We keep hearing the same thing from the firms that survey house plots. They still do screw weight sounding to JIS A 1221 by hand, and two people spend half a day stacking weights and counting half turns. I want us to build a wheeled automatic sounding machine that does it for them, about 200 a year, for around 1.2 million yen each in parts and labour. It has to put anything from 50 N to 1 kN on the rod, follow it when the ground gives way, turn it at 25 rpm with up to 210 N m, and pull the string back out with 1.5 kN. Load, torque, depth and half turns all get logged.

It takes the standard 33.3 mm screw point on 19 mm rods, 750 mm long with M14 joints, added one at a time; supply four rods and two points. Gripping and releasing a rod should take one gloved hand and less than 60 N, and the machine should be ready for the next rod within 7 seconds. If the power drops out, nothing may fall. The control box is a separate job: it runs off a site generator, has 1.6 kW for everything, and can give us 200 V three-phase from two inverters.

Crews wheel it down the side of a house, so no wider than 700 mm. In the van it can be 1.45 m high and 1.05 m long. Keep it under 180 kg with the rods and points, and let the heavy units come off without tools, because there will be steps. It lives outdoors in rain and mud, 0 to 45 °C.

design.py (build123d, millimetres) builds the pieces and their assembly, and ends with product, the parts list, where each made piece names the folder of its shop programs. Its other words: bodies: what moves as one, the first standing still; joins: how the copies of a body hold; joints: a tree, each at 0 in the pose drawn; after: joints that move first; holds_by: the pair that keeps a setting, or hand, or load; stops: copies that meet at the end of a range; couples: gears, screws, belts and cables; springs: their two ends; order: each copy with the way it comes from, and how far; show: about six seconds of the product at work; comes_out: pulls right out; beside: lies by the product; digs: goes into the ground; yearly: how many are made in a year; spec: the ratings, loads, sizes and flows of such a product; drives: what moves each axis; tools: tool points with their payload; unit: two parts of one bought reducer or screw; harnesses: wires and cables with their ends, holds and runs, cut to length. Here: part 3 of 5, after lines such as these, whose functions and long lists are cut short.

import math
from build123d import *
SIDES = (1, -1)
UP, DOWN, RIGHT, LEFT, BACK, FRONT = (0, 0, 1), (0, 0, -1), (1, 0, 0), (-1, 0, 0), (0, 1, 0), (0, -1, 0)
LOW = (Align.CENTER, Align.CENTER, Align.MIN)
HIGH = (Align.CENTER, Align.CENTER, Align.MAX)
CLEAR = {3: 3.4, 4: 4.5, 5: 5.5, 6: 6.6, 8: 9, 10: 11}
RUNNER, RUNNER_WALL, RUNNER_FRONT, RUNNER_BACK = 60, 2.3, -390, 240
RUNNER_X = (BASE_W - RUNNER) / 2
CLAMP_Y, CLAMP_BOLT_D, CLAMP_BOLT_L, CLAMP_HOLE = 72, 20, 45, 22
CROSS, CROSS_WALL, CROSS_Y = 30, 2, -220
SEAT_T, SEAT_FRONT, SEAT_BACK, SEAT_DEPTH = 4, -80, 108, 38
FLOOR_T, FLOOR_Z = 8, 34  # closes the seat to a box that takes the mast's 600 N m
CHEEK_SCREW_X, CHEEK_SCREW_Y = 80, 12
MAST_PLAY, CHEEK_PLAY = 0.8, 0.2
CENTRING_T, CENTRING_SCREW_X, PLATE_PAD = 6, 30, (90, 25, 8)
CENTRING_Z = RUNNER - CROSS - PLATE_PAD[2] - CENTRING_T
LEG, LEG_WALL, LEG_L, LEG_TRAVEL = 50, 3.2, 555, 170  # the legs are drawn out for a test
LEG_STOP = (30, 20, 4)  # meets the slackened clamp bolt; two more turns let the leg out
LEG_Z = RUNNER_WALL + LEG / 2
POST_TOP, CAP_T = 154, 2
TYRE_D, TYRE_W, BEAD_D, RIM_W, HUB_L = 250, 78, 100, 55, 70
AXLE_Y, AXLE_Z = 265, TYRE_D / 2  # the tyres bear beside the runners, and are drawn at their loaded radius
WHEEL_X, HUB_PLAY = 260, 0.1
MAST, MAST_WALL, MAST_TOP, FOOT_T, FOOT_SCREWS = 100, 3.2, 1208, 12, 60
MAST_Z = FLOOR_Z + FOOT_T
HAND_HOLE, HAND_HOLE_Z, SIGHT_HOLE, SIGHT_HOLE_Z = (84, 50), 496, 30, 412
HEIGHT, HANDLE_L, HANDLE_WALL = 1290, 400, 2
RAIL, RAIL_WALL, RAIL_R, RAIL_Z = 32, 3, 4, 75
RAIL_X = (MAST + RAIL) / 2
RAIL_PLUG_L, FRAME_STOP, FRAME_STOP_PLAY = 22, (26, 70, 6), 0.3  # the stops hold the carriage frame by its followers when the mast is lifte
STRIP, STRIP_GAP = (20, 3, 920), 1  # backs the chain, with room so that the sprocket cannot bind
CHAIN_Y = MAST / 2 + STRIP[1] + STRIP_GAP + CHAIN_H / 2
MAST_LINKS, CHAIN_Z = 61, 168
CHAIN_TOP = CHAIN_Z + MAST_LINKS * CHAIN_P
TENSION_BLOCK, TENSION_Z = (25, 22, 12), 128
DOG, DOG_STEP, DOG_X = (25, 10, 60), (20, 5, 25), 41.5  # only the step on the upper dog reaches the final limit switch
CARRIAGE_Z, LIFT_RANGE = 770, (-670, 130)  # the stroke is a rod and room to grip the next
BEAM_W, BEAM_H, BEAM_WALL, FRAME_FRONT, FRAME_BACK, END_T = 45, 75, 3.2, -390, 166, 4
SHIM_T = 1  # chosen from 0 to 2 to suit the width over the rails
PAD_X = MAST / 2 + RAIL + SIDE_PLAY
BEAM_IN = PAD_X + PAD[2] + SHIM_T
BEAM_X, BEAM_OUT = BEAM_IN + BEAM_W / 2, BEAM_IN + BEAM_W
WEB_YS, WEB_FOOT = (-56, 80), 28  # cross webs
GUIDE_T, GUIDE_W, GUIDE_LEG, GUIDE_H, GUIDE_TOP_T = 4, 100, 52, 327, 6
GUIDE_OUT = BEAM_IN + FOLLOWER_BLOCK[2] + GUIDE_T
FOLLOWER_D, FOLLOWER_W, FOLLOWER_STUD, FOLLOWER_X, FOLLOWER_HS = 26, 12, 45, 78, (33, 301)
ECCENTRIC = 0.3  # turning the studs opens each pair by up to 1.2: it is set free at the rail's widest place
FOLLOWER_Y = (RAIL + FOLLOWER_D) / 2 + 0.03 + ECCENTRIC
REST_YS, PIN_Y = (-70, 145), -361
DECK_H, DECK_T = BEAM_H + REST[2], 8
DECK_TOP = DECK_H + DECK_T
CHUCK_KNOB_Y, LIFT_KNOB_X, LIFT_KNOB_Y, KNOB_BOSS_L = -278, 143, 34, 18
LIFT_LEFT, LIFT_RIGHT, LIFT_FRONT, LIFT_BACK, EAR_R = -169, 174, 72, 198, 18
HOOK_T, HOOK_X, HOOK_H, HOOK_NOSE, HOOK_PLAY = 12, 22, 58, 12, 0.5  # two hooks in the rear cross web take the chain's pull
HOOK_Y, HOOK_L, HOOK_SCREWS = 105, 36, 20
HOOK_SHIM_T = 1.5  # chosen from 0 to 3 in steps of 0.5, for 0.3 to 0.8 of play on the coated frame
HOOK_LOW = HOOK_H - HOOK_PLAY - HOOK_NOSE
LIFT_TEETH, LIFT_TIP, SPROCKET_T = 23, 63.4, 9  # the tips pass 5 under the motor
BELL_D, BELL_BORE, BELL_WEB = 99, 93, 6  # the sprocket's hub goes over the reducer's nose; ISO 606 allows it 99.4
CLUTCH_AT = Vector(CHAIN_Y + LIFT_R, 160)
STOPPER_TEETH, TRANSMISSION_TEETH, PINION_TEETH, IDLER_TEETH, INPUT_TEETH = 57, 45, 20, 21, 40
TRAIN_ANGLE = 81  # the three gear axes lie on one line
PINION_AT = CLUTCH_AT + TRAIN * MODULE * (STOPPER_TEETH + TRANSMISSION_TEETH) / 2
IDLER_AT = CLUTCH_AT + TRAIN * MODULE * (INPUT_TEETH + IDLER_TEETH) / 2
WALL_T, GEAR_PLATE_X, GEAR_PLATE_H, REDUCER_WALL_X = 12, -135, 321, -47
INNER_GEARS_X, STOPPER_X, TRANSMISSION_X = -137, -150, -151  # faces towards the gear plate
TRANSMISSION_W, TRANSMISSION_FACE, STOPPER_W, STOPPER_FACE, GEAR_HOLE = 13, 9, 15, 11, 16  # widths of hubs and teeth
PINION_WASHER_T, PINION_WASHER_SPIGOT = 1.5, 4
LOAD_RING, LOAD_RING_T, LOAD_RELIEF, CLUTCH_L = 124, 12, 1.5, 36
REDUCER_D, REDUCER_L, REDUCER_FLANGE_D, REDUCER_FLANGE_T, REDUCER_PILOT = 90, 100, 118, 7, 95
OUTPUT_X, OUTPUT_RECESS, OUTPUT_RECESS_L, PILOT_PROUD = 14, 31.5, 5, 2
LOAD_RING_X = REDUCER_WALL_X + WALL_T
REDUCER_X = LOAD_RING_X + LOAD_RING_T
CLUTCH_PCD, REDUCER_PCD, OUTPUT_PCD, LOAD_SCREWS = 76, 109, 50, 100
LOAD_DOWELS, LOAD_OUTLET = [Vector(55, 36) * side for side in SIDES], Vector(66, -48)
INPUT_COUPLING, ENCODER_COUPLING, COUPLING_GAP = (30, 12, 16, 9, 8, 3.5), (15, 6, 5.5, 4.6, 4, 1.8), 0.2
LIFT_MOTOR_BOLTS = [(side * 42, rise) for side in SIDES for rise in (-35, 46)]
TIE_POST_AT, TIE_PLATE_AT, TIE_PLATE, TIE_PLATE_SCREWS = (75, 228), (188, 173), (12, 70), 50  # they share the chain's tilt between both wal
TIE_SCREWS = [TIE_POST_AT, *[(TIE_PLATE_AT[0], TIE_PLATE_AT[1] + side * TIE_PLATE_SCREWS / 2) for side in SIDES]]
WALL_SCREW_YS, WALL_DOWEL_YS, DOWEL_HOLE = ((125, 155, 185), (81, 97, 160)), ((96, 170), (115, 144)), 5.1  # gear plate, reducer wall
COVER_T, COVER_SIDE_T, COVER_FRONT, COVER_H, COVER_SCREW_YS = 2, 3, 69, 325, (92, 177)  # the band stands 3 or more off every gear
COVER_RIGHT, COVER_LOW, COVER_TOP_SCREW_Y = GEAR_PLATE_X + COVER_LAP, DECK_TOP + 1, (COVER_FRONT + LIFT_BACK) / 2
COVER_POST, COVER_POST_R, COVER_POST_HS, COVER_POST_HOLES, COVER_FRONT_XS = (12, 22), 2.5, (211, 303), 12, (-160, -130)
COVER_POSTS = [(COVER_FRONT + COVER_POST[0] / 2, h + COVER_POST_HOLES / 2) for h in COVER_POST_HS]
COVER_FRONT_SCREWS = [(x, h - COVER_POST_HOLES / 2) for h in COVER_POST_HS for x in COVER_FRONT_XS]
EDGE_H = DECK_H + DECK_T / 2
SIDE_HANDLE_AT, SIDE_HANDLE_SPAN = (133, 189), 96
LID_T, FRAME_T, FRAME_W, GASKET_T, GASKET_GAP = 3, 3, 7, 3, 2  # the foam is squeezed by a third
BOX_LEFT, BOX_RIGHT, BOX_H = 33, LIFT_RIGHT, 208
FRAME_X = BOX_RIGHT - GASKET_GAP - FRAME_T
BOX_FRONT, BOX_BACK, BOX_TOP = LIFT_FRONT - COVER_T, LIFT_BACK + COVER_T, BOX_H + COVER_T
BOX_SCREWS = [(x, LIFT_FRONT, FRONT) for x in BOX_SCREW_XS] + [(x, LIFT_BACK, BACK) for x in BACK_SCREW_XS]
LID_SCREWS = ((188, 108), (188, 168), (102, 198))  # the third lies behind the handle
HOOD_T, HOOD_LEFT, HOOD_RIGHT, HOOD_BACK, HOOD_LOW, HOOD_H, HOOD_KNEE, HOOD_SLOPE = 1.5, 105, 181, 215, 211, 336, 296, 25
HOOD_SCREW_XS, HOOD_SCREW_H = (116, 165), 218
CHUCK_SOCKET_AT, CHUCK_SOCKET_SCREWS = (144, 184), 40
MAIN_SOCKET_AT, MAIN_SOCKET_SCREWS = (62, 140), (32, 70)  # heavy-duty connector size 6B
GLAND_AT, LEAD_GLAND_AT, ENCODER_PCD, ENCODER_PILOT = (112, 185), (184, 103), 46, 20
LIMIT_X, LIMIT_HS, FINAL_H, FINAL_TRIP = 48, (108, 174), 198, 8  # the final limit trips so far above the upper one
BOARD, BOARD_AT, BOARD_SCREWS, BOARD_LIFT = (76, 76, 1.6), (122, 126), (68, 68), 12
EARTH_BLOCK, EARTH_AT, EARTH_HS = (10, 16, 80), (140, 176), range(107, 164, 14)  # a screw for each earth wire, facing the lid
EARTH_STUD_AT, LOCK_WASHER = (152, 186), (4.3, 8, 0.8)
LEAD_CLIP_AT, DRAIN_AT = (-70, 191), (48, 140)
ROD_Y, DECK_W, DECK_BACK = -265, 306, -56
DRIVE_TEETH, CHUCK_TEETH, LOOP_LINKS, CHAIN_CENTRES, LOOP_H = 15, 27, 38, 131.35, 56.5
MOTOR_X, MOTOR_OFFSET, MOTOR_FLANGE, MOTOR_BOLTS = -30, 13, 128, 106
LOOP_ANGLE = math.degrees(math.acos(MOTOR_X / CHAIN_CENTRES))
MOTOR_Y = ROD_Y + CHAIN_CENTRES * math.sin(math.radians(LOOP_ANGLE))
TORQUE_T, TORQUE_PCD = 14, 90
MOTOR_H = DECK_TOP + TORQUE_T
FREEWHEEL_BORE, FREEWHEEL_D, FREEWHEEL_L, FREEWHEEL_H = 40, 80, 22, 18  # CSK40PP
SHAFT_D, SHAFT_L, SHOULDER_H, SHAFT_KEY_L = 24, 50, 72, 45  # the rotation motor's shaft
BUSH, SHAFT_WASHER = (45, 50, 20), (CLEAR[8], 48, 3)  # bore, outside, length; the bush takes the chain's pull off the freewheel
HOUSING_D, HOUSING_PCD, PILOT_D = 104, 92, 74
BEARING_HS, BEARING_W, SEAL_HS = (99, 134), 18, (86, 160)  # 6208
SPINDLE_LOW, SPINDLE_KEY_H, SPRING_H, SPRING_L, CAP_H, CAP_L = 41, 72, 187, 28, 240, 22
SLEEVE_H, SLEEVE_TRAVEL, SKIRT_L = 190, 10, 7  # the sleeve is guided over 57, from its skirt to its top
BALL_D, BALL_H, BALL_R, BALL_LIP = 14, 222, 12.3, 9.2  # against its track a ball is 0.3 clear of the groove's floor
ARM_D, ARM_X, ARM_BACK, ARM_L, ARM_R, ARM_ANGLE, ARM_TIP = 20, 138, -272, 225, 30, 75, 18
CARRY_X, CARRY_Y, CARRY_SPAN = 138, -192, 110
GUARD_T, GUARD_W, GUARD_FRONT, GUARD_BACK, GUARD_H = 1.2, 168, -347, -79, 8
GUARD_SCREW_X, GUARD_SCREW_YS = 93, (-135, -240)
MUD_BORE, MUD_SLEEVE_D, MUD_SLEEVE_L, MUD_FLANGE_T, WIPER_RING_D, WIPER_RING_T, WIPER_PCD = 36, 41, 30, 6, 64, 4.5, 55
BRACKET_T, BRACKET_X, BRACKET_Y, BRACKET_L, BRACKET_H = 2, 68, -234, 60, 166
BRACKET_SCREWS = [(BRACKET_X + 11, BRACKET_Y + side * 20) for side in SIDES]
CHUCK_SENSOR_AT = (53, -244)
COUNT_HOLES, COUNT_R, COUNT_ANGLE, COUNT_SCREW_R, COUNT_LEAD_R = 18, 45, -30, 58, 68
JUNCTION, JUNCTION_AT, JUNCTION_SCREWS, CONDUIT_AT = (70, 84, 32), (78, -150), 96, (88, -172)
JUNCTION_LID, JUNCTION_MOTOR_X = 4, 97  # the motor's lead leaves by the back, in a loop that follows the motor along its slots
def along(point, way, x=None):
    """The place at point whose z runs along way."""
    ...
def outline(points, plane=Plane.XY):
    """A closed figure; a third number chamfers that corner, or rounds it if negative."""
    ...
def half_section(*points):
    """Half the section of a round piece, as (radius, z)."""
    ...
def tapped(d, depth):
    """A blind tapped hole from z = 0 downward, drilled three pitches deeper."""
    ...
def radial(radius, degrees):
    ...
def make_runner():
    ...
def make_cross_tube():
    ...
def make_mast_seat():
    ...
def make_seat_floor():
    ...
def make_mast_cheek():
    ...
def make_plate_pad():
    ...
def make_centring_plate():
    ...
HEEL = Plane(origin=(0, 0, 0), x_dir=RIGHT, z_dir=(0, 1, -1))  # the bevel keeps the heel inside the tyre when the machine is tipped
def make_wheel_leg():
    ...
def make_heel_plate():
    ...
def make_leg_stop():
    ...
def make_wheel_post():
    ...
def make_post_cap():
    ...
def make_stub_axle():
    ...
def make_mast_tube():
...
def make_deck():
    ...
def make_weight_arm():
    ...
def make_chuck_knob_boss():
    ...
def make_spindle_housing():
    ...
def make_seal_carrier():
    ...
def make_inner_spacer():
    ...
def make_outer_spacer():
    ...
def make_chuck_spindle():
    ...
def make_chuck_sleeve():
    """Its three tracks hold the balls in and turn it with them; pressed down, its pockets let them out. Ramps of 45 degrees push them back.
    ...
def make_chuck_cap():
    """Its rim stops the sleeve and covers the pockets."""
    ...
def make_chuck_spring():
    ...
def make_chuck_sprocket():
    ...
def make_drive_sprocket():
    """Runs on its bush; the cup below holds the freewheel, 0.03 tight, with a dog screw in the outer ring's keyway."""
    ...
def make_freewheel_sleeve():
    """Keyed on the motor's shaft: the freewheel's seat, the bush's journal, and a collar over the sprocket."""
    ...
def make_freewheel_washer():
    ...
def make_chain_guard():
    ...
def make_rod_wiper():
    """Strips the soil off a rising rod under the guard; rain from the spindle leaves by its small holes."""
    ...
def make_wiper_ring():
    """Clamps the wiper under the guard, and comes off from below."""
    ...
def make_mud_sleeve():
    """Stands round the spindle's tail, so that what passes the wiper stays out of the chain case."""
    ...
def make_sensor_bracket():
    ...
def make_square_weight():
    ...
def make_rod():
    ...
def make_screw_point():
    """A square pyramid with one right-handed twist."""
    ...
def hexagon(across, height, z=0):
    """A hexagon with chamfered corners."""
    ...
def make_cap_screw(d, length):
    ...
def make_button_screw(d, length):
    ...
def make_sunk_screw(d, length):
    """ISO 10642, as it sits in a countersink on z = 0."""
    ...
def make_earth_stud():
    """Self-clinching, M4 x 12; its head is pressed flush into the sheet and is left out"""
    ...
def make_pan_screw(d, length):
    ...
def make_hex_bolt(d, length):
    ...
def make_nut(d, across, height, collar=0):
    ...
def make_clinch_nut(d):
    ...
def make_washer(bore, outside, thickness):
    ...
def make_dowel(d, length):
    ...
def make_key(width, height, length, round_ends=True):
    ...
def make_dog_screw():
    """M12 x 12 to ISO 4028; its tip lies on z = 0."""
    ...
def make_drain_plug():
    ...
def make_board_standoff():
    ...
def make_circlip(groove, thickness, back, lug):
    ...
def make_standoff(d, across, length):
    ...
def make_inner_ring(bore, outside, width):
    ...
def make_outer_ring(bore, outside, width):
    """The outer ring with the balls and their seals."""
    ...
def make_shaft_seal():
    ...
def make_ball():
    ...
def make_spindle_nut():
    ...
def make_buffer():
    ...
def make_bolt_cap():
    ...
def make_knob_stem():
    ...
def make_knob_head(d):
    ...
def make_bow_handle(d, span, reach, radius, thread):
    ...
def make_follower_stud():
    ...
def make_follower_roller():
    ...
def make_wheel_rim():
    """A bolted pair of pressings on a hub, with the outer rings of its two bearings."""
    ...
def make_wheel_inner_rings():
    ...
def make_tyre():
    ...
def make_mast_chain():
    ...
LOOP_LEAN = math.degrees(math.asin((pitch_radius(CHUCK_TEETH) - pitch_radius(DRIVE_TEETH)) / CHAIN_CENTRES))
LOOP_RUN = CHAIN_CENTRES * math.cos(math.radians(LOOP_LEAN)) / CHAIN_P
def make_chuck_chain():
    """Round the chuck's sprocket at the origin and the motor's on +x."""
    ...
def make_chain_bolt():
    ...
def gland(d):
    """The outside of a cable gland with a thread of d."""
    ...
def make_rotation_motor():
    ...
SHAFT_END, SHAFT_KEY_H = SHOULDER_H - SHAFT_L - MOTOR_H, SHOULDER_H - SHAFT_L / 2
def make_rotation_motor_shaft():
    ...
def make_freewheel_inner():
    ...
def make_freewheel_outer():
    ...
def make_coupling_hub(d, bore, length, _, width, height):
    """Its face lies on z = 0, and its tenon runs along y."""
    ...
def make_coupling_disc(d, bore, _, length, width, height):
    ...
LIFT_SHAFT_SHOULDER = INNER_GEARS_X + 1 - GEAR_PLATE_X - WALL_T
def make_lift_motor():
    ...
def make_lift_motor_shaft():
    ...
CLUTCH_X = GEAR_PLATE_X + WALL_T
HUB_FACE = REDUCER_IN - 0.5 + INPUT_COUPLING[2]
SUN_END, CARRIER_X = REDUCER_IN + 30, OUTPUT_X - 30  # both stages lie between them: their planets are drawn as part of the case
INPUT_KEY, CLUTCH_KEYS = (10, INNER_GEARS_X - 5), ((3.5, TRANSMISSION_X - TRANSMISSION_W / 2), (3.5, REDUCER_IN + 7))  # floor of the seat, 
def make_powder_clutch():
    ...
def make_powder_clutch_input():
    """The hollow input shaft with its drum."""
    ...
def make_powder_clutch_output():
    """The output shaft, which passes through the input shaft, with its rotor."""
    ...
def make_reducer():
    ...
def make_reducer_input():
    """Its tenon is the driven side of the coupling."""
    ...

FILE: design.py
def make_reducer_output():
    with BuildPart() as carrier:
        revolve(half_section((0, CARRIER_X + 0.05), (34, CARRIER_X + 0.05), (34, OUTPUT_X - 10.05), (31.5, OUTPUT_X - 10.05), (31.5, OUTPUT_X, 0.5),
                             (15.75, OUTPUT_X, 0.5), (15.75, OUTPUT_X - 5), (0, OUTPUT_X - 5)), Axis.Z)
        with Locations((0, 0, OUTPUT_X)), PolarLocations(OUTPUT_PCD / 2, 8):
            add(tapped(6, 13), mode=Mode.SUBTRACT)
    return carrier.part


def make_load_sensor():
    """The reducer is centred in the hub, and the rim is dowelled and screwed to the wall: only the four gauged spokes join them."""
    hub, opening, relief = 52, 57.5, LOAD_RELIEF
    with BuildPart() as ring:
        with BuildSketch(Plane.XY.offset(LOAD_RING_X)):
            RectangleRounded(LOAD_RING, LOAD_RING, 12)
            with Locations(LOAD_OUTLET):
                Rectangle(10, 12)  # lead outlet
            RegularPolygon(opening, 8, major_radius=False, rotation=22.5, mode=Mode.SUBTRACT)
        extrude(amount=LOAD_RING_T - relief)
        with Locations((0, 0, LOAD_RING_X + relief)), PolarLocations((hub + opening) / 2, 4, 45):
            Box(opening - hub + 2, 6, LOAD_RING_T - 2 * relief, align=LOW)
        with BuildSketch(Plane.XY.offset(LOAD_RING_X + relief)):
            Circle(hub)
            with PolarLocations(0, 4, 22.5, 180):
                SlotCenterToCenter(REDUCER_PCD, 9)
        extrude(amount=LOAD_RING_T - relief)
        with Locations((0, 0, REDUCER_X)):
            Hole(REDUCER_PILOT / 2)
            with PolarLocations(REDUCER_PCD / 2, 8, 22.5):
                Hole(2.5)
            with GridLocations(LOAD_SCREWS, LOAD_SCREWS, 2, 2):
                Hole(4.2)
            with Locations(LOAD_DOWELS[0]):
                Hole(DOWEL_HOLE / 2)
        with BuildSketch(Plane(LOAD_DOWELS[1], x_dir=LOAD_DOWELS[1]).offset(LOAD_RING_X)):
            SlotCenterToCenter(1, DOWEL_HOLE)  # a radial slot: the second dowel takes torque only
        extrude(amount=LOAD_RING_T, mode=Mode.SUBTRACT)
    return ring.part


def make_torque_sensor():
    """The hub bears only on the deck and the rim only on the motor. Four gauged spokes join them, in a bridge that cancels the chain's pull and tilt."""
    hub, opening, relief = 36, 57, 1
    with BuildPart() as plate:
        with BuildSketch(Plane.XY.offset(relief)):
            RectangleRounded(MOTOR_FLANGE, MOTOR_FLANGE, 10)
            Circle(opening, mode=Mode.SUBTRACT)
        extrude(amount=TORQUE_T - relief)
        with Locations((0, 0, relief)), PolarLocations((hub + opening) / 2, 4, 45):
            Box(opening - hub + 2, 5, TORQUE_T - 2 * relief, align=LOW)
        with BuildSketch():
            Circle(hub)
            with PolarLocations(0, 2, 0, 180):
                SlotCenterToCenter(TORQUE_PCD, 20)
        extrude(amount=TORQUE_T - relief)
        Hole(26)
        with GridLocations(MOTOR_BOLTS, MOTOR_BOLTS, 2, 2):
            Hole(4)
        with PolarLocations(TORQUE_PCD / 2, 4):
            Hole(4)
    return plate.part


# ---------------------------------------------------------------- sensors and connectors


def make_encoder():
    with BuildPart() as case:
        with BuildSketch():
            SlotOverall(ENCODER_PCD + 9, 12)
            Circle(ENCODER_PILOT / 2, mode=Mode.SUBTRACT)
        extrude(amount=1)
        revolve(half_section((3.05, -COVER_T), (ENCODER_PILOT / 2, -COVER_T), (ENCODER_PILOT / 2, 0), (19, 0), (19, 28, 1.5), (0, 28), (0, 18), (3.05, 18)), Axis.Z)
        with GridLocations(ENCODER_PCD, 0, 2, 1):
            Hole(2)
    return case.part


def make_encoder_shaft():
    with BuildPart() as shaft:
        revolve(half_section((0, -8), (3, -8, 0.3), (3, 17.95), (0, 17.95)), Axis.Z)
    return shaft.part


def make_proximity_switch(d, length):
    """Its sensing face lies on z = 0."""
    with BuildPart() as switch:
        revolve(half_section((0, 0), (d / 2, 0, 0.4), (d / 2, -length, 1), (0, -length)), Axis.Z)
    return switch.part


def make_turn_sensor():
    with BuildPart() as sensor:
        extrude(outline([(COUNT_R - 7, -9, -2), (COUNT_LEAD_R + 5, -9, -2), (COUNT_LEAD_R + 5, 9, -2), (COUNT_R - 7, 9, -2)]), -10)
        with Locations((COUNT_LEAD_R, 0)):
            Cylinder(3, DECK_T + 8, align=LOW)  # the lead's sleeve
        with Locations((COUNT_R, 0)):
            Cylinder(3.25, 12, align=HIGH)  # its face is smaller than the counting holes, and stands 1 above them
        with Locations(*[place * along((0, 0, -10), DOWN) for place in COUNTER_SCREWS]):
            CounterBoreHole(CLEAR[3] / 2, 3.1, 4)
    return sensor.part


def make_chuck_socket():
    with BuildPart() as socket:
        with BuildSketch():
            RectangleRounded(50, 50, 5)
            with GridLocations(CHUCK_SOCKET_SCREWS, CHUCK_SOCKET_SCREWS, 2, 2):
                Circle(CLEAR[4] / 2, mode=Mode.SUBTRACT)
        extrude(amount=4)
        revolve(half_section((0, -10), (17.5, -10, 1), (17.5, 0), (20, 0), (20, 20, 1), (0, 20)), Axis.Z)
    return socket.part


PLUG_L, PLUG_FLOOR, CONDUIT_D = 62, 30, 28.4
PLUG_GLAND = along((0, -21, 55), (0, -1, 1), RIGHT)  # takes the torque lead in beside the conduit


def make_chuck_plug():
    with BuildPart() as plug:
        revolve(half_section((20, 8), (23.5, 8, 1), (23.5, 28, 1), (20, 28), (20, 33), (22, 33, 1), (22, 48, 2), (18, 48), (18, 52), (20, 52, 1), (20, PLUG_L, 1.5),
                             (0, PLUG_L), (0, 20), (20, 20)), Axis.Z)
        with Locations((0, 0, 18)), PolarLocations(24.3, 18):
            Cylinder(1.5, 14, mode=Mode.SUBTRACT)
        with Locations(PLUG_GLAND):
            Cylinder(5, 10, align=HIGH)
            add(gland(8))
            Cylinder(1.8, 30, mode=Mode.SUBTRACT)
        with Locations((0, 0, PLUG_FLOOR)):
            Cylinder(CONDUIT_D / 2, PLUG_L, align=LOW, mode=Mode.SUBTRACT)
    return plug.part


def make_main_socket():
    with BuildPart() as socket:
        with BuildSketch():
            RectangleRounded(43, 80, 4)
            with GridLocations(*MAIN_SOCKET_SCREWS, 2, 2):
                Circle(CLEAR[4] / 2, mode=Mode.SUBTRACT)
        extrude(amount=4)
        with BuildSketch():
            RectangleRounded(43, 60, 5)
        extrude(amount=29)
        Box(34, 50, 8, align=HIGH)
        with Locations((0, 0, 28)), GridLocations(46, 0, 2, 1):
            Box(3, 24, 26)  # locking levers
    return socket.part


HOOD_OUTLET, MAIN_CABLE_D, SADDLE_L = (0, -52, 56), 21, 14


def make_main_plug():
    """Behind its gland a saddle with two screws grips the cable and takes its pull."""
    with BuildPart() as hood:
        with BuildSketch(Plane.XY.offset(29)):
            RectangleRounded(43, 60, 5)
        extrude(amount=52)
        fillet(hood.edges().group_by(Axis.Z)[-1], 4)
        with Locations(along((0, -30, HOOD_OUTLET[2]), FRONT)):
            add(hexagon(34, 8))
            Cylinder(15, -30 - HOOD_OUTLET[1], align=LOW)
        with Locations(along(HOOD_OUTLET, FRONT, RIGHT)):
            Cylinder(MAIN_CABLE_D / 2 + 3, SADDLE_L, align=LOW)
            with Locations((0, 0, SADDLE_L / 2)):
                Box(42, 8, SADDLE_L - 4)
            with Locations(*[along((side * 17.5, 4, SADDLE_L / 2), BACK) for side in SIDES]):
                add(make_pan_screw(4, 6))
            Cylinder(MAIN_CABLE_D / 2, SADDLE_L, align=LOW, mode=Mode.SUBTRACT)
    return hood.part


def make_cable_gland(bore):
    with BuildPart() as body:
        add(gland(16))
        Cylinder(8, 8, align=HIGH)
        Hole(bore / 2)
    return body.part


def make_lead_clip():
    """The lead runs along y; the screw lies at +x."""
    t, loop, bend, end = 1.2, 2.4, 1.6, CLIP_REACH + 5
    centre, upper = loop + t / 2, 1.5 * t + 0.2
    fall = math.degrees(math.asin((centre - upper - bend) / (loop + bend)))
    knee = radial(loop + bend, fall).X
    with BuildPart() as clip:
        with BuildLine(Plane.XZ) as path:
            Line((end, t / 2), (0, t / 2))
            CenterArc((0, centre), loop, -90, -270 - fall)
            CenterArc((knee, upper + bend), bend, 180 - fall, 90 + fall)
            Line((knee, upper), (end, upper))
        with BuildSketch(Plane(origin=(end, 0, t / 2), x_dir=BACK, z_dir=LEFT)):
            Rectangle(10, t)
        sweep(path=path.line)
        with Locations((CLIP_REACH, 0)):
            Hole(2.2)
        fillet(clip.edges().filter_by(Axis.Z).group_by(Axis.X)[-1], 4)
    return clip.part


def make_conduit_fitting():
    with BuildPart() as fitting:
        add(hexagon(34, 12))
        Cylinder(12.5, 10, align=HIGH)
        with Locations((0, 0, 12)):
            CounterBoreHole(9.5, CONDUIT_D / 2, 9)
    return fitting.part


SENSOR_GLAND_XS = (CHUCK_SENSOR_AT[0], 100)


def make_junction_box():
    with BuildPart() as box:
        with BuildSketch():
            RectangleRounded(*JUNCTION[:2], 6)
        extrude(amount=JUNCTION[2])
        fillet(box.edges().group_by(Axis.Z)[-1], 2)
        with BuildSketch(Plane.XY.offset(JUNCTION[2] - JUNCTION_LID)):
            Rectangle(*JUNCTION[:2])
            RectangleRounded(JUNCTION[0] - 1, JUNCTION[1] - 1, 5.5, mode=Mode.SUBTRACT)
        extrude(amount=0.5, mode=Mode.SUBTRACT)  # the lid's seam, and its screws
        with Locations((0, 0, JUNCTION[2])), GridLocations(JUNCTION[0] - 12, JUNCTION[1] - 12, 2, 2):
            add(make_pan_screw(3, 3))
        with BuildSketch():
            SlotCenterToCenter(JUNCTION_SCREWS, 10, rotation=90)
            with GridLocations(0, JUNCTION_SCREWS, 1, 2):
                Circle(CLEAR[4] / 2, mode=Mode.SUBTRACT)
        extrude(amount=2)
        with Locations((-JUNCTION_AT[0], -JUNCTION_AT[1])):
            with Locations((*CONDUIT_AT, JUNCTION[2])):
                Cylinder(12.5, 12, align=HIGH, mode=Mode.SUBTRACT)
            with Locations(along((JUNCTION_MOTOR_X, JUNCTION_AT[1] + JUNCTION[1] / 2, JUNCTION[2] / 2), BACK, UP)):
                add(gland(16))
            with Locations(*[along((x, JUNCTION_AT[1] - JUNCTION[1] / 2, JUNCTION[2] / 2), FRONT) for x in SENSOR_GLAND_XS]):
                add(gland(8))
    return box.part


# ---------------------------------------------------------------- places

CARRIAGE = Pos(0, 0, CARRIAGE_Z)
KEY = along((0, 0, 0), RIGHT, UP)
SPINDLE = CARRIAGE * Pos(0, ROD_Y, 0)
SPINDLE_TURN = Rot(0, 0, LOOP_ANGLE + 90 - LOOP_LEAN)
MOTOR = CARRIAGE * Pos(MOTOR_X, MOTOR_Y, 0)
DRIVE_TURN = Rot(0, 0, LOOP_ANGLE + 90 - LOOP_LEAN + LOOP_RUN * 360 / DRIVE_TEETH)
WHEELS = [along((side * WHEEL_X, AXLE_Y, AXLE_Z), (side, 0, 0), DOWN) for side in SIDES]
FOLLOWERS = [CARRIAGE * along((side * FOLLOWER_X, end * FOLLOWER_Y, h), (side, 0, 0), (0, end, 0)) for h in FOLLOWER_HS for side in SIDES for end in SIDES]
KNOBS = [CARRIAGE * Pos(side * x, y, DECK_TOP) for x, y in ((LIFT_KNOB_X, LIFT_KNOB_Y), (BEAM_X, CHUCK_KNOB_Y)) for side in SIDES]
CHUCK_SOCKET = CARRIAGE * along((CHUCK_SOCKET_AT[0], LIFT_FRONT - COVER_T, CHUCK_SOCKET_AT[1]), FRONT, RIGHT)
MAIN_SOCKET = CARRIAGE * along((MAIN_SOCKET_AT[0], LIFT_BACK + COVER_T, MAIN_SOCKET_AT[1]), BACK, LEFT)
INSIDE = along((0, 0, -COVER_T), DOWN, RIGHT)
LIMIT_FACE, LIMIT_L, CHUCK_SENSOR_L = MAST / 2 + DOG[1] + 2, 30, 30
FINAL_FACE = LIMIT_FACE + DOG_STEP[1]
CHUCK_SENSOR_H = SLEEVE_H - SLEEVE_TRAVEL - 0.8  # the gap is 1.4 while the balls ride on the plain rod, and 10.8 when locked
DOG_ZS = (CARRIAGE_Z + LIFT_RANGE[0] + LIMIT_HS[0] - DOG[2], CARRIAGE_Z + LIFT_RANGE[1] + LIMIT_HS[1])
DOG_STEP_Z = CARRIAGE_Z + LIFT_RANGE[1] + FINAL_H + FINAL_TRIP


def on_carriage(x, y, h, way=UP, x_way=None):
    return CARRIAGE * along((x, y, h), way, x_way or (BACK if way[0] else RIGHT))


def across(x, at=(0, 0), way=RIGHT, turn=0):
    """A place in the lift unit whose z runs across the machine; its x points turn degrees up from the back."""
    y, h, *_ = at
    aim = radial(1, turn)
    return on_carriage(x, y, h, way, (0, aim.X, aim.Y))


def circle_of(place, diameter, count, start=0):
    return [place * Pos(radial(diameter / 2, start + 360 * k / count)) for k in range(count)]


def corners_of(place, width, depth):
    return [place * Pos(a * width / 2, b * depth / 2) for a in SIDES for b in SIDES]


TORQUE_SCREWS = circle_of(on_carriage(MOTOR_X, MOTOR_Y, DECK_H, DOWN), TORQUE_PCD, 4)  # a spanner reaches them above the chain
CLUTCH_SHAFT = across(0, CLUTCH_AT, RIGHT, TRAIN_ANGLE + 180 / TRANSMISSION_TEETH)
ENCODER_DISC_X = OUTPUT_X + PILOT_PROUD + ENCODER_COUPLING[2] + COUPLING_GAP
ENCODER_HUBS = [across(ENCODER_DISC_X - COUPLING_GAP, CLUTCH_AT), across(ENCODER_DISC_X + ENCODER_COUPLING[3] + COUPLING_GAP, CLUTCH_AT, LEFT, 90)]
DOG_SCREW = MOTOR * DRIVE_TURN * along((FREEWHEEL_D / 2 - 3, 0, FREEWHEEL_H + FREEWHEEL_L / 2), RIGHT)
EARTH_SCREWS = [on_carriage(*EARTH_AT, h, RIGHT) for h in EARTH_HS]
EARTH_STUD = on_carriage(EARTH_STUD_AT[0], LIFT_BACK, EARTH_STUD_AT[1], FRONT)
SOCKET_SCREWS = corners_of(CHUCK_SOCKET * Pos(0, 0, 4), CHUCK_SOCKET_SCREWS, CHUCK_SOCKET_SCREWS) + corners_of(MAIN_SOCKET * Pos(0, 0, 4), *MAIN_SOCKET_SCREWS)

ON_WASHER = Pos(0, 0, LOCK_WASHER[2])
UNDER_GUARD = on_carriage(0, ROD_Y, GUARD_H - GUARD_T, DOWN)

if __name__ == "__main__":
    runner, cheek, leg, post, post_cap, axle = make_runner(), make_mast_cheek(), make_wheel_leg(), make_wheel_post(), make_post_cap(), make_stub_axle()
    rim, tyre, wheel_inner = make_wheel_rim(), make_tyre(), make_wheel_inner_rings()
    rail, beam, channel, stud, roller = make_rail(), make_side_beam(), make_guide_channel(), make_follower_stud(), make_follower_roller()
    m6x20, m8x25, pan_m4, follower_nut = make_cap_screw(6, 20), make_cap_screw(8, 25), make_pan_screw(4, 8), make_nut(10, 14, 8)
    rod, point, weight, clinch = make_rod(), make_screw_point(), make_square_weight(), make_clinch_nut(4)
    pan_m4x10, lock_washer, sunk_m6, dowel = make_pan_screw(4, 10), make_washer(*LOCK_WASHER), make_sunk_screw(6, 20), make_dowel(5, 16)
    assembly = Compound(children=[
        *[Pos(side * RUNNER_X, 0, RUNNER / 2) * runner for side in SIDES],  # Runner
        Pos(0, CROSS_Y, RUNNER - CROSS / 2) * make_cross_tube(),  # Cross tube-1
        Pos(0, 0, RUNNER - SEAT_T) * make_mast_seat(),  # Mast seat-1
        Pos(0, 0, FLOOR_Z - FLOOR_T) * make_seat_floor(),  # Seat floor-1
        Pos(0, CROSS_Y, CENTRING_Z + CENTRING_T) * make_plate_pad(),  # Plate pad-1
        *[Pos(side * RUNNER_X, CLAMP_Y, RUNNER) * make_nut(CLAMP_BOLT_D, 30, 18) for side in SIDES],  # Weld nut
        *[Rot(0, 0, turn) * Pos(MAST / 2 + CHEEK_PLAY, 0, RUNNER - SEAT_T) * cheek for turn in (0, 180)],  # Mast cheek
        *[place * m6x20 for place in corners_of(Pos(0, 0, RUNNER), 2 * CHEEK_SCREW_X, 2 * CHEEK_SCREW_Y)],  # Cheek screw
        Pos(0, ROD_Y, CENTRING_Z) * make_centring_plate(),  # Centring plate-1
        *[along((side * CENTRING_SCREW_X, CROSS_Y, CENTRING_Z), DOWN) * make_cap_screw(8, 16) for side in SIDES],  # Centring screw
        *[Pos(side * RUNNER_X, AXLE_Y, LEG_Z) * leg for side in SIDES],  # Wheel leg
        *[Pos(side * RUNNER_X, AXLE_Y, LEG_Z) * HEEL.location * make_heel_plate() for side in SIDES],  # Heel plate
        *[Pos(side * RUNNER_X, CLAMP_Y - LEG_TRAVEL - (CLAMP_BOLT_D + LEG_STOP[1]) / 2, RUNNER_WALL + LEG) * make_leg_stop() for side in SIDES],  # Leg stop
        *[Pos(side * RUNNER_X, AXLE_Y, LEG_Z) * post for side in SIDES],  # Wheel post
        *[Pos(side * RUNNER_X, AXLE_Y, POST_TOP) * post_cap for side in SIDES],  # Post cap
        *[along((side * RUNNER_X, AXLE_Y, AXLE_Z), (side, 0, 0)) * axle for side in SIDES],  # Stub axle
        *[place * rim for place in WHEELS],  # Wheel rim
        *[place * tyre for place in WHEELS],  # Tyre
        *[place * wheel_inner for place in WHEELS],  # Wheel bearing inner rings
        *[place * Pos(0, 0, HUB_L / 2 + HUB_PLAY) * make_washer(13, 24, 2.5) for place in WHEELS],  # Axle washer
        *[place * Pos(0, 0, HUB_L / 2 + HUB_PLAY + 2.5) * make_nut(12, 18, 10.8, 3.6) for place in WHEELS],  # Axle nut
        *[Pos(side * RUNNER_X, CLAMP_Y, RUNNER_WALL + LEG + CLAMP_BOLT_L) * make_hex_bolt(CLAMP_BOLT_D, CLAMP_BOLT_L) for side in SIDES],  # Clamp bolt
        *[Pos(side * RUNNER_X, CLAMP_Y, RUNNER_WALL + LEG + CLAMP_BOLT_L) * make_bolt_cap() for side in SIDES],  # Bolt cap
        Pos(0, 0, MAST_Z) * make_mast_tube(),  # Mast tube-1
        Pos(0, 0, FLOOR_Z) * make_mast_foot(),  # Mast foot-1
        Pos(0, 0, MAST_TOP) * make_mast_cap(),  # Mast cap-1
        along((0, MAST / 2, SIGHT_HOLE_Z), FRONT) * make_mast_boss(),  # Mast boss-1
        *[Pos(side * RAIL_X, 0, RAIL_Z) * rail for side in SIDES],  # Rail
        *[Pos(side * RAIL_X, 0, RAIL_Z) * make_rail_plug() for side in SIDES],  # Rail plug
        *[Rot(0, 0, turn) * Pos(MAST / 2 + FRAME_STOP_PLAY, 0, RAIL_Z - FRAME_STOP[2]) * make_frame_stop() for turn in (0, 180)],  # Frame stop
        *[along((side * RAIL_X, 0, RAIL_Z - FRAME_STOP[2]), DOWN) * sunk_m6 for side in SIDES],  # Frame stop screw
        Pos(0, 0, HEIGHT - RAIL / 2) * make_top_handle(),  # Top handle-1
        *[along((side * (HANDLE_L / 2 - CAP_T), 0, HEIGHT - RAIL / 2), (side, 0, 0), UP) * make_handle_cap() for side in SIDES],  # Handle cap
        Pos(0, (MAST + STRIP[1]) / 2, (CHAIN_Z + CHAIN_TOP) / 2) * make_chain_strip(),  # Chain strip-1
        along((0, CHAIN_Y, CHAIN_TOP), RIGHT, BACK) * make_chain_lug(),  # Chain lug-1
        Pos(0, MAST / 2, TENSION_Z) * make_tension_block(),  # Tension block-1
        *[Pos(DOG_X, MAST / 2, z) * make_limit_dog() for z in DOG_ZS],  # Limit dog
        Pos(DOG_X, MAST / 2 + DOG[1], DOG_STEP_Z) * make_dog_step(),  # Dog step-1
        along((0, CHAIN_Y, CHAIN_Z), RIGHT, BACK) * make_mast_chain(),  # Mast chain-1
        Pos(0, CHAIN_Y, CHAIN_Z) * make_chain_bolt(),  # Chain bolt-1
        along((0, CHAIN_Y, TENSION_Z), DOWN, RIGHT) * make_nut(8, 13, 6.8, 2.4),  # Tension nut-1
        *[place * make_cap_screw(10, 20) for place in corners_of(along((0, 0, FLOOR_Z - FLOOR_T), DOWN, RIGHT), FOOT_SCREWS, FOOT_SCREWS)],  # Mast screw
        *[on_carriage(side * BEAM_X, 0, BEAM_H / 2) * beam for side in SIDES],  # Side beam
        *[on_carriage(0, y, BEAM_H / 2, way) * make_end_plate() for y, way in ((FRAME_FRONT, BACK), (FRAME_BACK, FRONT))],  # End plate
        *[on_carriage(0, y, 0, way, x_way) * make_cross_web() for y, way, x_way in zip(WEB_YS, (FRONT, BACK), (RIGHT, LEFT))],  # Cross web
        *[on_carriage(side * GUIDE_OUT, 0, BEAM_H, (side, 0, 0), (0, side, 0)) * channel for side in SIDES],  # Guide channel
        *[on_carriage(side * BEAM_IN, 0, FOLLOWER_HS[1], (side, 0, 0)) * make_follower_block() for side in SIDES],  # Follower block
        on_carriage(0, 0, GUIDE_H) * make_guide_top(),  # Guide top-1
        *[place * Pos(0, 0, BEAM_IN - FOLLOWER_X) * make_follower_boss() for place in FOLLOWERS[:4]],  # Follower boss
        *[on_carriage(side * BEAM_X, y, BEAM_H) * make_rest_pad() for y in REST_YS for side in SIDES],  # Rest pad
        *[on_carriage(side * BEAM_X, CHUCK_KNOB_Y, BEAM_H) * make_knob_pad() for side in SIDES],  # Knob pad
        *[on_carriage(side * BEAM_X, PIN_Y, BEAM_H) * make_locating_pin() for side in SIDES],  # Locating pin
        *[on_carriage(side * BEAM_OUT, LIFT_KNOB_Y, DECK_H, UP, (side, 0, 0)) * make_knob_lug() for side in SIDES],  # Knob lug
        *[on_carriage(side * PAD_X, 0, h, (side, 0, 0)) * make_side_pad() for h in FOLLOWER_HS for side in SIDES],  # Side pad
        *[on_carriage(side * (BEAM_IN - SHIM_T), 0, h, (side, 0, 0)) * make_pad_shim() for h in FOLLOWER_HS for side in SIDES],  # Pad shim
        *[place * make_follower_spacer() for place in FOLLOWERS],  # Follower spacer
        *[place * stud for place in FOLLOWERS],  # Follower stud
        *[place * Pos(-ECCENTRIC, 0) * roller for place in FOLLOWERS],  # Follower roller
        *[place * Pos(0, 0, GUIDE_OUT - FOLLOWER_X) * follower_nut for place in FOLLOWERS],  # Follower nut
        *[on_carriage(side * 40, WEB_YS[1] + 18, 0) * make_buffer() for side in SIDES],  # Rubber buffer
        *[on_carriage(side * (GUIDE_OUT - 12), 0, GUIDE_H + GUIDE_TOP_T, DOWN) * make_buffer() for side in SIDES],  # Rubber buffer
        on_carriage(0, 0, DECK_H) * make_lift_base(),  # Lift base-1
        *[place * make_lift_knob_boss() for place in KNOBS[:2]],  # Lift knob boss
        *[across(side * HOOK_X - HOOK_T / 2) * make_lift_hook() for side in SIDES],  # Lift hook
        *[on_carriage(side * HOOK_X, HOOK_Y, DECK_H - HOOK_SHIM_T) * make_hook_shim() for side in SIDES],  # Hook shim
        *[place * make_cap_screw(6, 45) for place in corners_of(on_carriage(0, HOOK_Y, HOOK_LOW, DOWN), 2 * HOOK_X, HOOK_SCREWS)],  # Hook screw, thread lock
        on_carriage(*EARTH_AT, DECK_TOP) * make_earth_block(),  # Earth block-1
        *[on_carriage(0, 0, DECK_H) * place * make_guide_lug() for place in LUG_PLACES],  # Guide lug
        *[on_carriage(0, 0, DECK_TOP) * place * m6x20 for place in LUG_SCREW_PLACES],  # Lug screw
        *[on_carriage(0, 0, DECK_TOP) * place * sunk_m6 for place in SUNK_LUG_SCREW_PLACES],  # Sunk lug screw
        across(GEAR_PLATE_X) * make_gear_plate(),  # Gear plate-1
        across(REDUCER_WALL_X) * make_reducer_wall(),  # Reducer wall-1
        *[on_carriage(*at, DECK_H) * dowel for at in WALL_DOWELS],  # Wall dowel
        *[on_carriage(*at, DECK_H, DOWN) * sunk_m6 for at in WALL_SCREWS],  # Wall screw
        across(CLUTCH_X, TIE_POST_AT) * make_tie_post(),  # Tie post-1
        across(CLUTCH_X, TIE_PLATE_AT) * make_tie_plate(),  # Tie plate-1
        *[across(x, at, way) * make_cap_screw(6, 25) for x, way in ((GEAR_PLATE_X, LEFT), (LOAD_RING_X, RIGHT)) for at in TIE_SCREWS],  # Tie screw
        across(CLUTCH_X, PINION_AT) * make_lift_motor(),  # Lift motor-1
        across(CLUTCH_X, PINION_AT, RIGHT, TRAIN_ANGLE + 180) * make_lift_motor_shaft(),  # Lift motor shaft-1
        *[across(GEAR_PLATE_X, PINION_AT + Vector(bolt), LEFT) * m8x25 for bolt in LIFT_MOTOR_BOLTS],  # Lift motor screw
        across(CLUTCH_X + LIFT_SHAFT_SHOULDER - 13, PINION_AT, RIGHT, TRAIN_ANGLE + 180) * Pos(5, 0) * KEY * make_key(5, 5, 20),  # Pinion key-1
        across(INNER_GEARS_X, PINION_AT, LEFT, TRAIN_ANGLE + 180) * make_pinion_shaft(),  # Pinion shaft-1
        across(STOPPER_X, PINION_AT, LEFT) * make_inner_ring(25, 52, STOPPER_W),  # One-way clutch inner ring-1
        across(STOPPER_X, PINION_AT, LEFT) * make_outer_ring(25, 52, STOPPER_W),  # One-way clutch outer ring-1
        across(STOPPER_X, PINION_AT, LEFT, TRAIN_ANGLE + 180) * make_stopper_gear(),  # Stopper gear-1
        across(STOPPER_X - STOPPER_W, PINION_AT, LEFT) * make_pinion_washer(),  # Pinion washer-1
        across(STOPPER_X - STOPPER_W - PINION_WASHER_T, PINION_AT, LEFT) * make_sunk_screw(5, 16),  # Pinion screw, thread lock-1
        across(INNER_GEARS_X, IDLER_AT, LEFT) * make_idler_pin(),  # Idler pin-1
        across(INNER_GEARS_X, IDLER_AT, LEFT) * make_inner_ring(10, 26, 8),  # Idler bearing inner ring-1
        across(INNER_GEARS_X, IDLER_AT, LEFT) * make_outer_ring(10, 26, 8),  # Idler bearing outer ring-1
        across(INNER_GEARS_X, IDLER_AT, LEFT, TRAIN_ANGLE + 180) * make_idler_gear(),  # Idler gear-1
        across(INNER_GEARS_X - 8, IDLER_AT, LEFT) * make_circlip(9.6, 1, 1.8, 3.3),  # Idler circlip-1
        across(0, CLUTCH_AT) * make_powder_clutch(),  # Powder clutch-1
        across(0, CLUTCH_AT, RIGHT, TRAIN_ANGLE + 180 / INPUT_TEETH) * make_powder_clutch_input(),  # Powder clutch input-1
        CLUTCH_SHAFT * make_powder_clutch_output(),  # Powder clutch output-1
        *[place * make_sunk_screw(5, 20) for place in circle_of(across(GEAR_PLATE_X, CLUTCH_AT, LEFT), CLUTCH_PCD, 4, 45)],  # Clutch screw
        across(INPUT_KEY[1], CLUTCH_AT, RIGHT, TRAIN_ANGLE + 180 / INPUT_TEETH) * Pos(INPUT_KEY[0], 0) * KEY * make_key(4, 4, 8),  # Input key-1
        *[CLUTCH_SHAFT * Pos(floor, 0, x) * KEY * make_key(4, 4, 12) for floor, x in CLUTCH_KEYS],  # Clutch key
        CLUTCH_SHAFT * Pos(0, 0, HUB_FACE) * make_coupling_hub(*INPUT_COUPLING),  # Input coupling hub-1
        CLUTCH_SHAFT * Pos(0, 0, HUB_FACE + COUPLING_GAP) * make_coupling_disc(*INPUT_COUPLING),  # Input coupling disc-1
        across(INNER_GEARS_X, CLUTCH_AT, LEFT, TRAIN_ANGLE + 180 / INPUT_TEETH) * make_input_gear(),  # Input gear-1
        across(INNER_GEARS_X - 10, CLUTCH_AT, LEFT) * make_circlip(23.9, 1.2, 3, 4.4),  # Input circlip-1
        across(TRANSMISSION_X, CLUTCH_AT, LEFT, TRAIN_ANGLE + 180 / TRANSMISSION_TEETH) * make_transmission_gear(),  # Transmission gear-1
        across(TRANSMISSION_X - TRANSMISSION_W, CLUTCH_AT, LEFT) * make_circlip(11.5, 1, 1.8, 3.3),  # Transmission circlip-1
        across(0, CLUTCH_AT) * make_reducer(),  # Reducer-1
        CLUTCH_SHAFT * make_reducer_input(),  # Reducer input-1
        across(0, CLUTCH_AT) * make_reducer_output(),  # Reducer output-1
        across(0, CLUTCH_AT) * make_load_sensor(),  # Load sensor-1
        *[place * make_cap_screw(5, 16) for place in circle_of(across(REDUCER_X + REDUCER_FLANGE_T, CLUTCH_AT), REDUCER_PCD, 8, 22.5)],  # Reducer screw
        *[place * m8x25 for place in corners_of(across(REDUCER_X - LOAD_RELIEF, CLUTCH_AT), LOAD_SCREWS, LOAD_SCREWS)],  # Load sensor screw
        *[across(LOAD_RING_X - 9, CLUTCH_AT + at) * dowel for at in LOAD_DOWELS],  # Load sensor dowel
        across(0, CLUTCH_AT, RIGHT, 180) * make_lift_sprocket(),  # Lift sprocket-1
        *[place * make_cap_screw(6, 16) for place in circle_of(across(OUTPUT_X + BELL_WEB, CLUTCH_AT), OUTPUT_PCD, 8)],  # Sprocket screw, thread lock
        across(OUTPUT_X, CLUTCH_AT) * make_sprocket_pilot(),  # Sprocket pilot-1
        *[place * make_coupling_hub(*ENCODER_COUPLING) for place in ENCODER_HUBS],  # Encoder coupling hub
        across(ENCODER_DISC_X, CLUTCH_AT) * make_coupling_disc(*ENCODER_COUPLING),  # Encoder coupling disc-1
        CARRIAGE * make_box_wall(),  # Box wall-1
        CARRIAGE * make_box_back(),  # Box back-1
        on_carriage(0, 0, BOX_H) * make_box_roof(),  # Box roof-1
        across(FRAME_X) * make_box_frame(),  # Box frame-1
        *[place * clinch for place in corners_of(CHUCK_SOCKET * INSIDE, CHUCK_SOCKET_SCREWS, CHUCK_SOCKET_SCREWS)],  # Box wall nut
        *[on_carriage(x, LIFT_FRONT, HOOD_SCREW_H, BACK) * clinch for x in HOOD_SCREW_XS],  # Box wall nut
        *[place * clinch for place in corners_of(MAIN_SOCKET * INSIDE, *MAIN_SOCKET_SCREWS)],  # Box back nut
        on_carriage(sum(HOOD_SCREW_XS) / 2, LIFT_BACK, HOOD_SCREW_H, FRONT) * clinch,  # Box back nut-5
        *[across(FRAME_X, at, LEFT) * clinch for at in LID_SCREWS],  # Box frame nut
        *[place * make_clinch_nut(3) for place in circle_of(across(BOX_LEFT, CLUTCH_AT, LEFT), ENCODER_PCD, 2)],  # Encoder nut
        *[on_carriage(x, y, EDGE_H, way) * Pos(0, 0, COVER_T) * pan_m4 for x, y, way in BOX_SCREWS],  # Box screw
        across(BOX_LEFT + COVER_T, CLUTCH_AT) * make_encoder(),  # Encoder-1
        across(BOX_LEFT + COVER_T, CLUTCH_AT) * make_encoder_shaft(),  # Encoder shaft-1
        *[place * make_pan_screw(3, 5) for place in circle_of(across(BOX_LEFT + COVER_T + 1, CLUTCH_AT), ENCODER_PCD, 2)],  # Encoder screw, thread lock
        *[on_carriage(LIMIT_X, LIMIT_FACE, h, FRONT) * make_proximity_switch(12, LIMIT_L) for h in LIMIT_HS],  # Limit sensor
        on_carriage(LIMIT_X, FINAL_FACE, FINAL_H, FRONT) * make_proximity_switch(12, LIMIT_L),  # Final limit sensor-1
        *[on_carriage(LIMIT_X, y, h, way) * make_nut(12, 15, 2.5)
          for y, way in ((BOX_FRONT, FRONT), (LIFT_FRONT, BACK)) for h in (*LIMIT_HS, FINAL_H)],  # Limit sensor nut
        CHUCK_SOCKET * make_chuck_socket(),  # Chuck socket-1
        CHUCK_SOCKET * make_chuck_plug(),  # Chuck plug-1
        MAIN_SOCKET * make_main_socket(),  # Main socket-1
        MAIN_SOCKET * make_main_plug(),  # Main plug-1
        *[place * ON_WASHER * pan_m4x10 for place in SOCKET_SCREWS],  # Socket screw
        on_carriage(GLAND_AT[0], LIFT_BACK + COVER_T, GLAND_AT[1], BACK) * make_cable_gland(8.8),  # Cable gland-1
        on_carriage(GLAND_AT[0], LIFT_BACK, GLAND_AT[1], FRONT) * make_nut(16, 19, 2.8),  # Gland nut-1
        across(BOX_LEFT, LEAD_GLAND_AT, LEFT) * make_cable_gland(6),  # Lead gland-1
        across(BOX_LEFT + COVER_T, LEAD_GLAND_AT) * make_nut(16, 19, 2.8),  # Gland nut-2
        on_carriage(*LEAD_CLIP_AT, DECK_TOP, UP, FRONT) * make_lead_clip(),  # Lead clip-1
        on_carriage(*CLIP_SCREW_AT, DECK_TOP + 2.6) * pan_m4,  # Clip screw-1
        on_carriage(*DRAIN_AT, DECK_H, DOWN) * make_drain_plug(),  # Drain plug-1
        *[place * lock_washer for place in (*EARTH_SCREWS, EARTH_STUD, *SOCKET_SCREWS)],  # Earth lock washer
        *[place * ON_WASHER * pan_m4x10 for place in EARTH_SCREWS],  # Earth screw
        EARTH_STUD * Pos(0, 0, -COVER_T) * make_earth_stud(),  # Earth stud-1
        EARTH_STUD * ON_WASHER * make_nut(4, 7, 3.2),  # Earth nut-1
        *[on_carriage(*at, DECK_TOP) * make_board_standoff() for at in BOARD_POSTS],  # Board standoff
        *[on_carriage(*at, DECK_H, DOWN) * make_cap_screw(3, 12) for at in BOARD_POSTS],  # Standoff screw, thread lock
        on_carriage(*BOARD_AT, DECK_TOP + BOARD_LIFT) * make_amplifier_board(),  # Amplifier board-1
        *[on_carriage(*at, DECK_TOP + BOARD_LIFT + BOARD[2]) * make_cap_screw(3, 6) for at in BOARD_POSTS],  # Board screw
        across(LIFT_RIGHT) * make_box_lid(),  # Box lid-1
        across(LIFT_RIGHT - GASKET_T) * make_lid_gasket(),  # Lid gasket-1
        *[across(LIFT_RIGHT + LID_T, at) * make_pan_screw(4, 10) for at in (*LID_SCREWS, *[(y, EDGE_H) for y in COVER_SCREW_YS])],  # Lid screw
        *[across(GEAR_PLATE_X, (COVER_POSTS[0][0], h), LEFT, 180) * make_cover_post() for h in COVER_POST_HS],  # Cover post
        *[across(CLUTCH_X, at) * make_cap_screw(4, 20) for at in COVER_POSTS],  # Cover post screw
        across(LIFT_LEFT - COVER_SIDE_T) * make_gear_cover(),  # Gear cover-1
        on_carriage(0, 0, COVER_H - COVER_T) * make_cover_band(),  # Cover band-1
        across(GEAR_PLATE_X) * make_cover_seal(),  # Cover seal-1
        *[across(LIFT_LEFT - COVER_SIDE_T, at, LEFT) * pan_m4x10 for at in (*COVER_POSTS, *[(y, EDGE_H) for y in COVER_SCREW_YS])],  # Cover screw
        *[on_carriage(x, COVER_FRONT - COVER_T, h, FRONT) * pan_m4x10 for x, h in COVER_FRONT_SCREWS],  # Cover screw
        on_carriage(COVER_FRONT_XS[1], COVER_TOP_SCREW_Y, COVER_H) * pan_m4x10,  # Cover screw-9
        *[across(x, SIDE_HANDLE_AT, way) * make_bow_handle(10, SIDE_HANDLE_SPAN, 38, 14, 5)
          for x, way in ((LIFT_RIGHT + LID_T, RIGHT), (LIFT_LEFT - COVER_SIDE_T, LEFT))],  # Side handle
        *[place * make_button_screw(5, 12) for x, way in ((LIFT_RIGHT, LEFT), (LIFT_LEFT, RIGHT))
          for place in circle_of(across(x, SIDE_HANDLE_AT, way), SIDE_HANDLE_SPAN, 2)],  # Side handle screw
        on_carriage(sum(HOOD_SCREW_XS) / 2, LIFT_BACK + COVER_T, HOOD_SCREW_H, BACK) * make_standoff(4, 7, HOOD_BACK - LIFT_BACK - COVER_T),  # Hood standoff-1
        across(HOOD_RIGHT - HOOD_T) * make_motor_hood(),  # Motor hood-1
        *[on_carriage(x, LIFT_FRONT - COVER_T - HOOD_T, HOOD_SCREW_H, FRONT) * pan_m4 for x in HOOD_SCREW_XS],  # Hood screw
        on_carriage(sum(HOOD_SCREW_XS) / 2, HOOD_BACK + HOOD_T, HOOD_SCREW_H, BACK) * pan_m4,  # Hood screw-3
        *[place * Pos(0, 0, KNOB_BOSS_L) * make_knob_stem() for place in KNOBS[:2]],  # Lift knob screw
        *[place * Pos(0, 0, KNOB_BOSS_L) * make_knob_head(28) for place in KNOBS[:2]],  # Lift knob head
        *[place * Pos(0, 0, KNOB_BOSS_L) * make_knob_stem() for place in KNOBS[2:]],  # Chuck knob screw
        *[place * Pos(0, 0, KNOB_BOSS_L) * make_knob_head(38) for place in KNOBS[2:]],  # Chuck knob head
        on_carriage(0, 0, DECK_H) * make_deck(),  # Deck-1
        *[on_carriage(side * ARM_X, ARM_BACK, DECK_TOP + ARM_D / 2, UP, FRONT) * make_weight_arm() for side in SIDES],  # Weight arm
        *[place * make_chuck_knob_boss() for place in KNOBS[2:]],  # Chuck knob boss
        *[on_carriage(side * CARRY_X, CARRY_Y, DECK_TOP, UP, BACK) * make_bow_handle(14, CARRY_SPAN, 46, 22, 6) for side in SIDES],  # Carry handle
        *[place * m6x20 for place in corners_of(on_carriage(0, CARRY_Y, DECK_H, DOWN), 2 * CARRY_X, CARRY_SPAN)],  # Carry handle screw
        SPINDLE * Pos(0, 0, DECK_TOP) * make_spindle_housing(),  # Spindle housing-1
        SPINDLE * Pos(0, 0, DECK_TOP) * make_seal_carrier(),  # Seal carrier-1
        SPINDLE * Pos(0, 0, SEAL_HS[0]) * make_shaft_seal(),  # Shaft seal-1
        SPINDLE * along((0, 0, SEAL_HS[1] + 8), DOWN) * make_shaft_seal(),  # Shaft seal-2
        *[SPINDLE * Pos(0, 0, h) * make_inner_ring(40, 80, BEARING_W) for h in BEARING_HS],  # Spindle bearing inner ring
        *[SPINDLE * Pos(0, 0, h) * make_outer_ring(40, 80, BEARING_W) for h in BEARING_HS],  # Spindle bearing outer ring
        SPINDLE * Pos(0, 0, BEARING_HS[0] + BEARING_W) * make_inner_spacer(),  # Inner spacer-1
        SPINDLE * Pos(0, 0, BEARING_HS[0] + BEARING_W) * make_outer_spacer(),  # Outer spacer-1
        *[place * m6x20 for place in circle_of(on_carriage(0, ROD_Y, DECK_H, DOWN), HOUSING_PCD, 6)],  # Housing screw
        SPINDLE * SPINDLE_TURN * make_chuck_spindle(),  # Chuck spindle-1
        SPINDLE * SPINDLE_TURN * Pos(13, 0, SPINDLE_KEY_H + 4) * KEY * make_key(10, 8, 32),  # Spindle key-1

        SPINDLE * SPINDLE_TURN * Pos(0, 0, LOOP_H) * make_chuck_sprocket(),  # Chuck sprocket-1
        SPINDLE * along((0, 0, LOOP_H - SPROCKET_T / 2), DOWN) * make_spindle_nut(),  # Spindle lock nut-1
        SPINDLE * Pos(0, 0, SPRING_H) * make_chuck_spring(),  # Chuck spring-1
        *[place * make_ball() for place in circle_of(SPINDLE * SPINDLE_TURN * Pos(0, 0, BALL_H), 2 * BALL_R - 0.02, 3)],  # Chuck ball
        SPINDLE * SPINDLE_TURN * Pos(0, 0, SLEEVE_H) * make_chuck_sleeve(),  # Chuck sleeve-1
        SPINDLE * Pos(0, 0, CAP_H) * make_chuck_cap(),  # Chuck cap-1
        MOTOR * Pos(0, 0, DECK_TOP) * make_torque_sensor(),  # Torque sensor-1
        *[place * make_washer(8.4, 16, 1.6) for place in TORQUE_SCREWS],  # Torque sensor washer
        *[place * Pos(0, 0, 1.6) * make_hex_bolt(8, 20) for place in TORQUE_SCREWS],  # Torque sensor screw
        MOTOR * Pos(0, 0, MOTOR_H) * make_rotation_motor(),  # Rotation motor-1
        MOTOR * DRIVE_TURN * Pos(0, 0, MOTOR_H) * make_rotation_motor_shaft(),  # Rotation motor shaft-1
        *[place * m8x25 for place in corners_of(MOTOR * Pos(0, 0, MOTOR_H + 13), MOTOR_BOLTS, MOTOR_BOLTS)],  # Rotation motor screw
        MOTOR * DRIVE_TURN * Pos(8, 0, SHAFT_KEY_H) * KEY * make_key(8, 7, SHAFT_KEY_L),  # Motor key-1
        MOTOR * DRIVE_TURN * make_freewheel_sleeve(),  # Freewheel sleeve-1
        MOTOR * Pos(0, 0, LOOP_H - BUSH[2] / 2) * make_washer(*BUSH),  # Sprocket bush-1
        MOTOR * DRIVE_TURN * Rot(0, 0, 180) * Pos(15, 0, FREEWHEEL_H + FREEWHEEL_L / 2) * KEY * make_key(12, 8, FREEWHEEL_L, False),  # Freewheel key-1
        MOTOR * DRIVE_TURN * Rot(0, 0, 180) * Pos(0, 0, FREEWHEEL_H) * make_freewheel_inner(),  # Freewheel inner ring-1
        MOTOR * DRIVE_TURN * Pos(0, 0, FREEWHEEL_H) * make_freewheel_outer(),  # Freewheel outer ring-1
        MOTOR * DRIVE_TURN * Pos(0, 0, LOOP_H) * make_drive_sprocket(),  # Drive sprocket-1
        DOG_SCREW * make_dog_screw(),  # Dog screw, thread lock-1
        MOTOR * along((0, 0, FREEWHEEL_H), DOWN) * make_freewheel_washer(),  # Freewheel washer-1
        MOTOR * along((0, 0, FREEWHEEL_H - SHAFT_WASHER[2]), DOWN) * make_button_screw(8, 20),  # Freewheel screw, thread lock-1
        SPINDLE * Pos(0, 0, LOOP_H) * Rot(0, 0, LOOP_ANGLE) * make_chuck_chain(),  # Chuck chain-1
        on_carriage(0, 0, DECK_H) * COUNTER * make_turn_sensor(),  # Turn sensor-1
        *[COUNTER * place * on_carriage(0, 0, DECK_H - 6, DOWN) * make_pan_screw(3, 12) for place in COUNTER_SCREWS],  # Turn sensor screw
        on_carriage(0, 0, GUARD_H) * make_chain_guard(),  # Chain guard-1
        *[on_carriage(side * GUARD_SCREW_X, y, DECK_H - GUARD_T, DOWN) * pan_m4 for side in SIDES for y in GUARD_SCREW_YS],  # Guard screw
        on_carriage(0, ROD_Y, GUARD_H) * make_mud_sleeve(),  # Mud sleeve-1
        UNDER_GUARD * make_rod_wiper(),  # Rod wiper-1
        UNDER_GUARD * make_wiper_ring(),  # Wiper ring-1
        *[place * make_pan_screw(4, 12) for place in circle_of(UNDER_GUARD * Pos(0, 0, WIPER_RING_T), WIPER_PCD, 4, 45)],  # Wiper screw
        on_carriage(BRACKET_X, BRACKET_Y, DECK_TOP) * make_sensor_bracket(),  # Sensor bracket-1
        *[on_carriage(*at, DECK_TOP + BRACKET_T) * pan_m4 for at in BRACKET_SCREWS],  # Bracket screw, thread lock
        on_carriage(*CHUCK_SENSOR_AT, CHUCK_SENSOR_H) * make_proximity_switch(8, CHUCK_SENSOR_L),  # Chuck sensor-1
        *[on_carriage(*CHUCK_SENSOR_AT, h, way) * make_nut(8, 13, 4) for h, way in ((BRACKET_H, UP), (BRACKET_H - BRACKET_T, DOWN))],  # Chuck sensor nut
        on_carriage(*JUNCTION_AT, DECK_TOP) * make_junction_box(),  # Junction box-1
        on_carriage(*CONDUIT_AT, DECK_TOP + JUNCTION[2]) * make_conduit_fitting(),  # Conduit fitting-1
        *[place * pan_m4 for place in circle_of(on_carriage(*JUNCTION_AT, DECK_TOP + 2), JUNCTION_SCREWS, 2, 90)],  # Junction screw
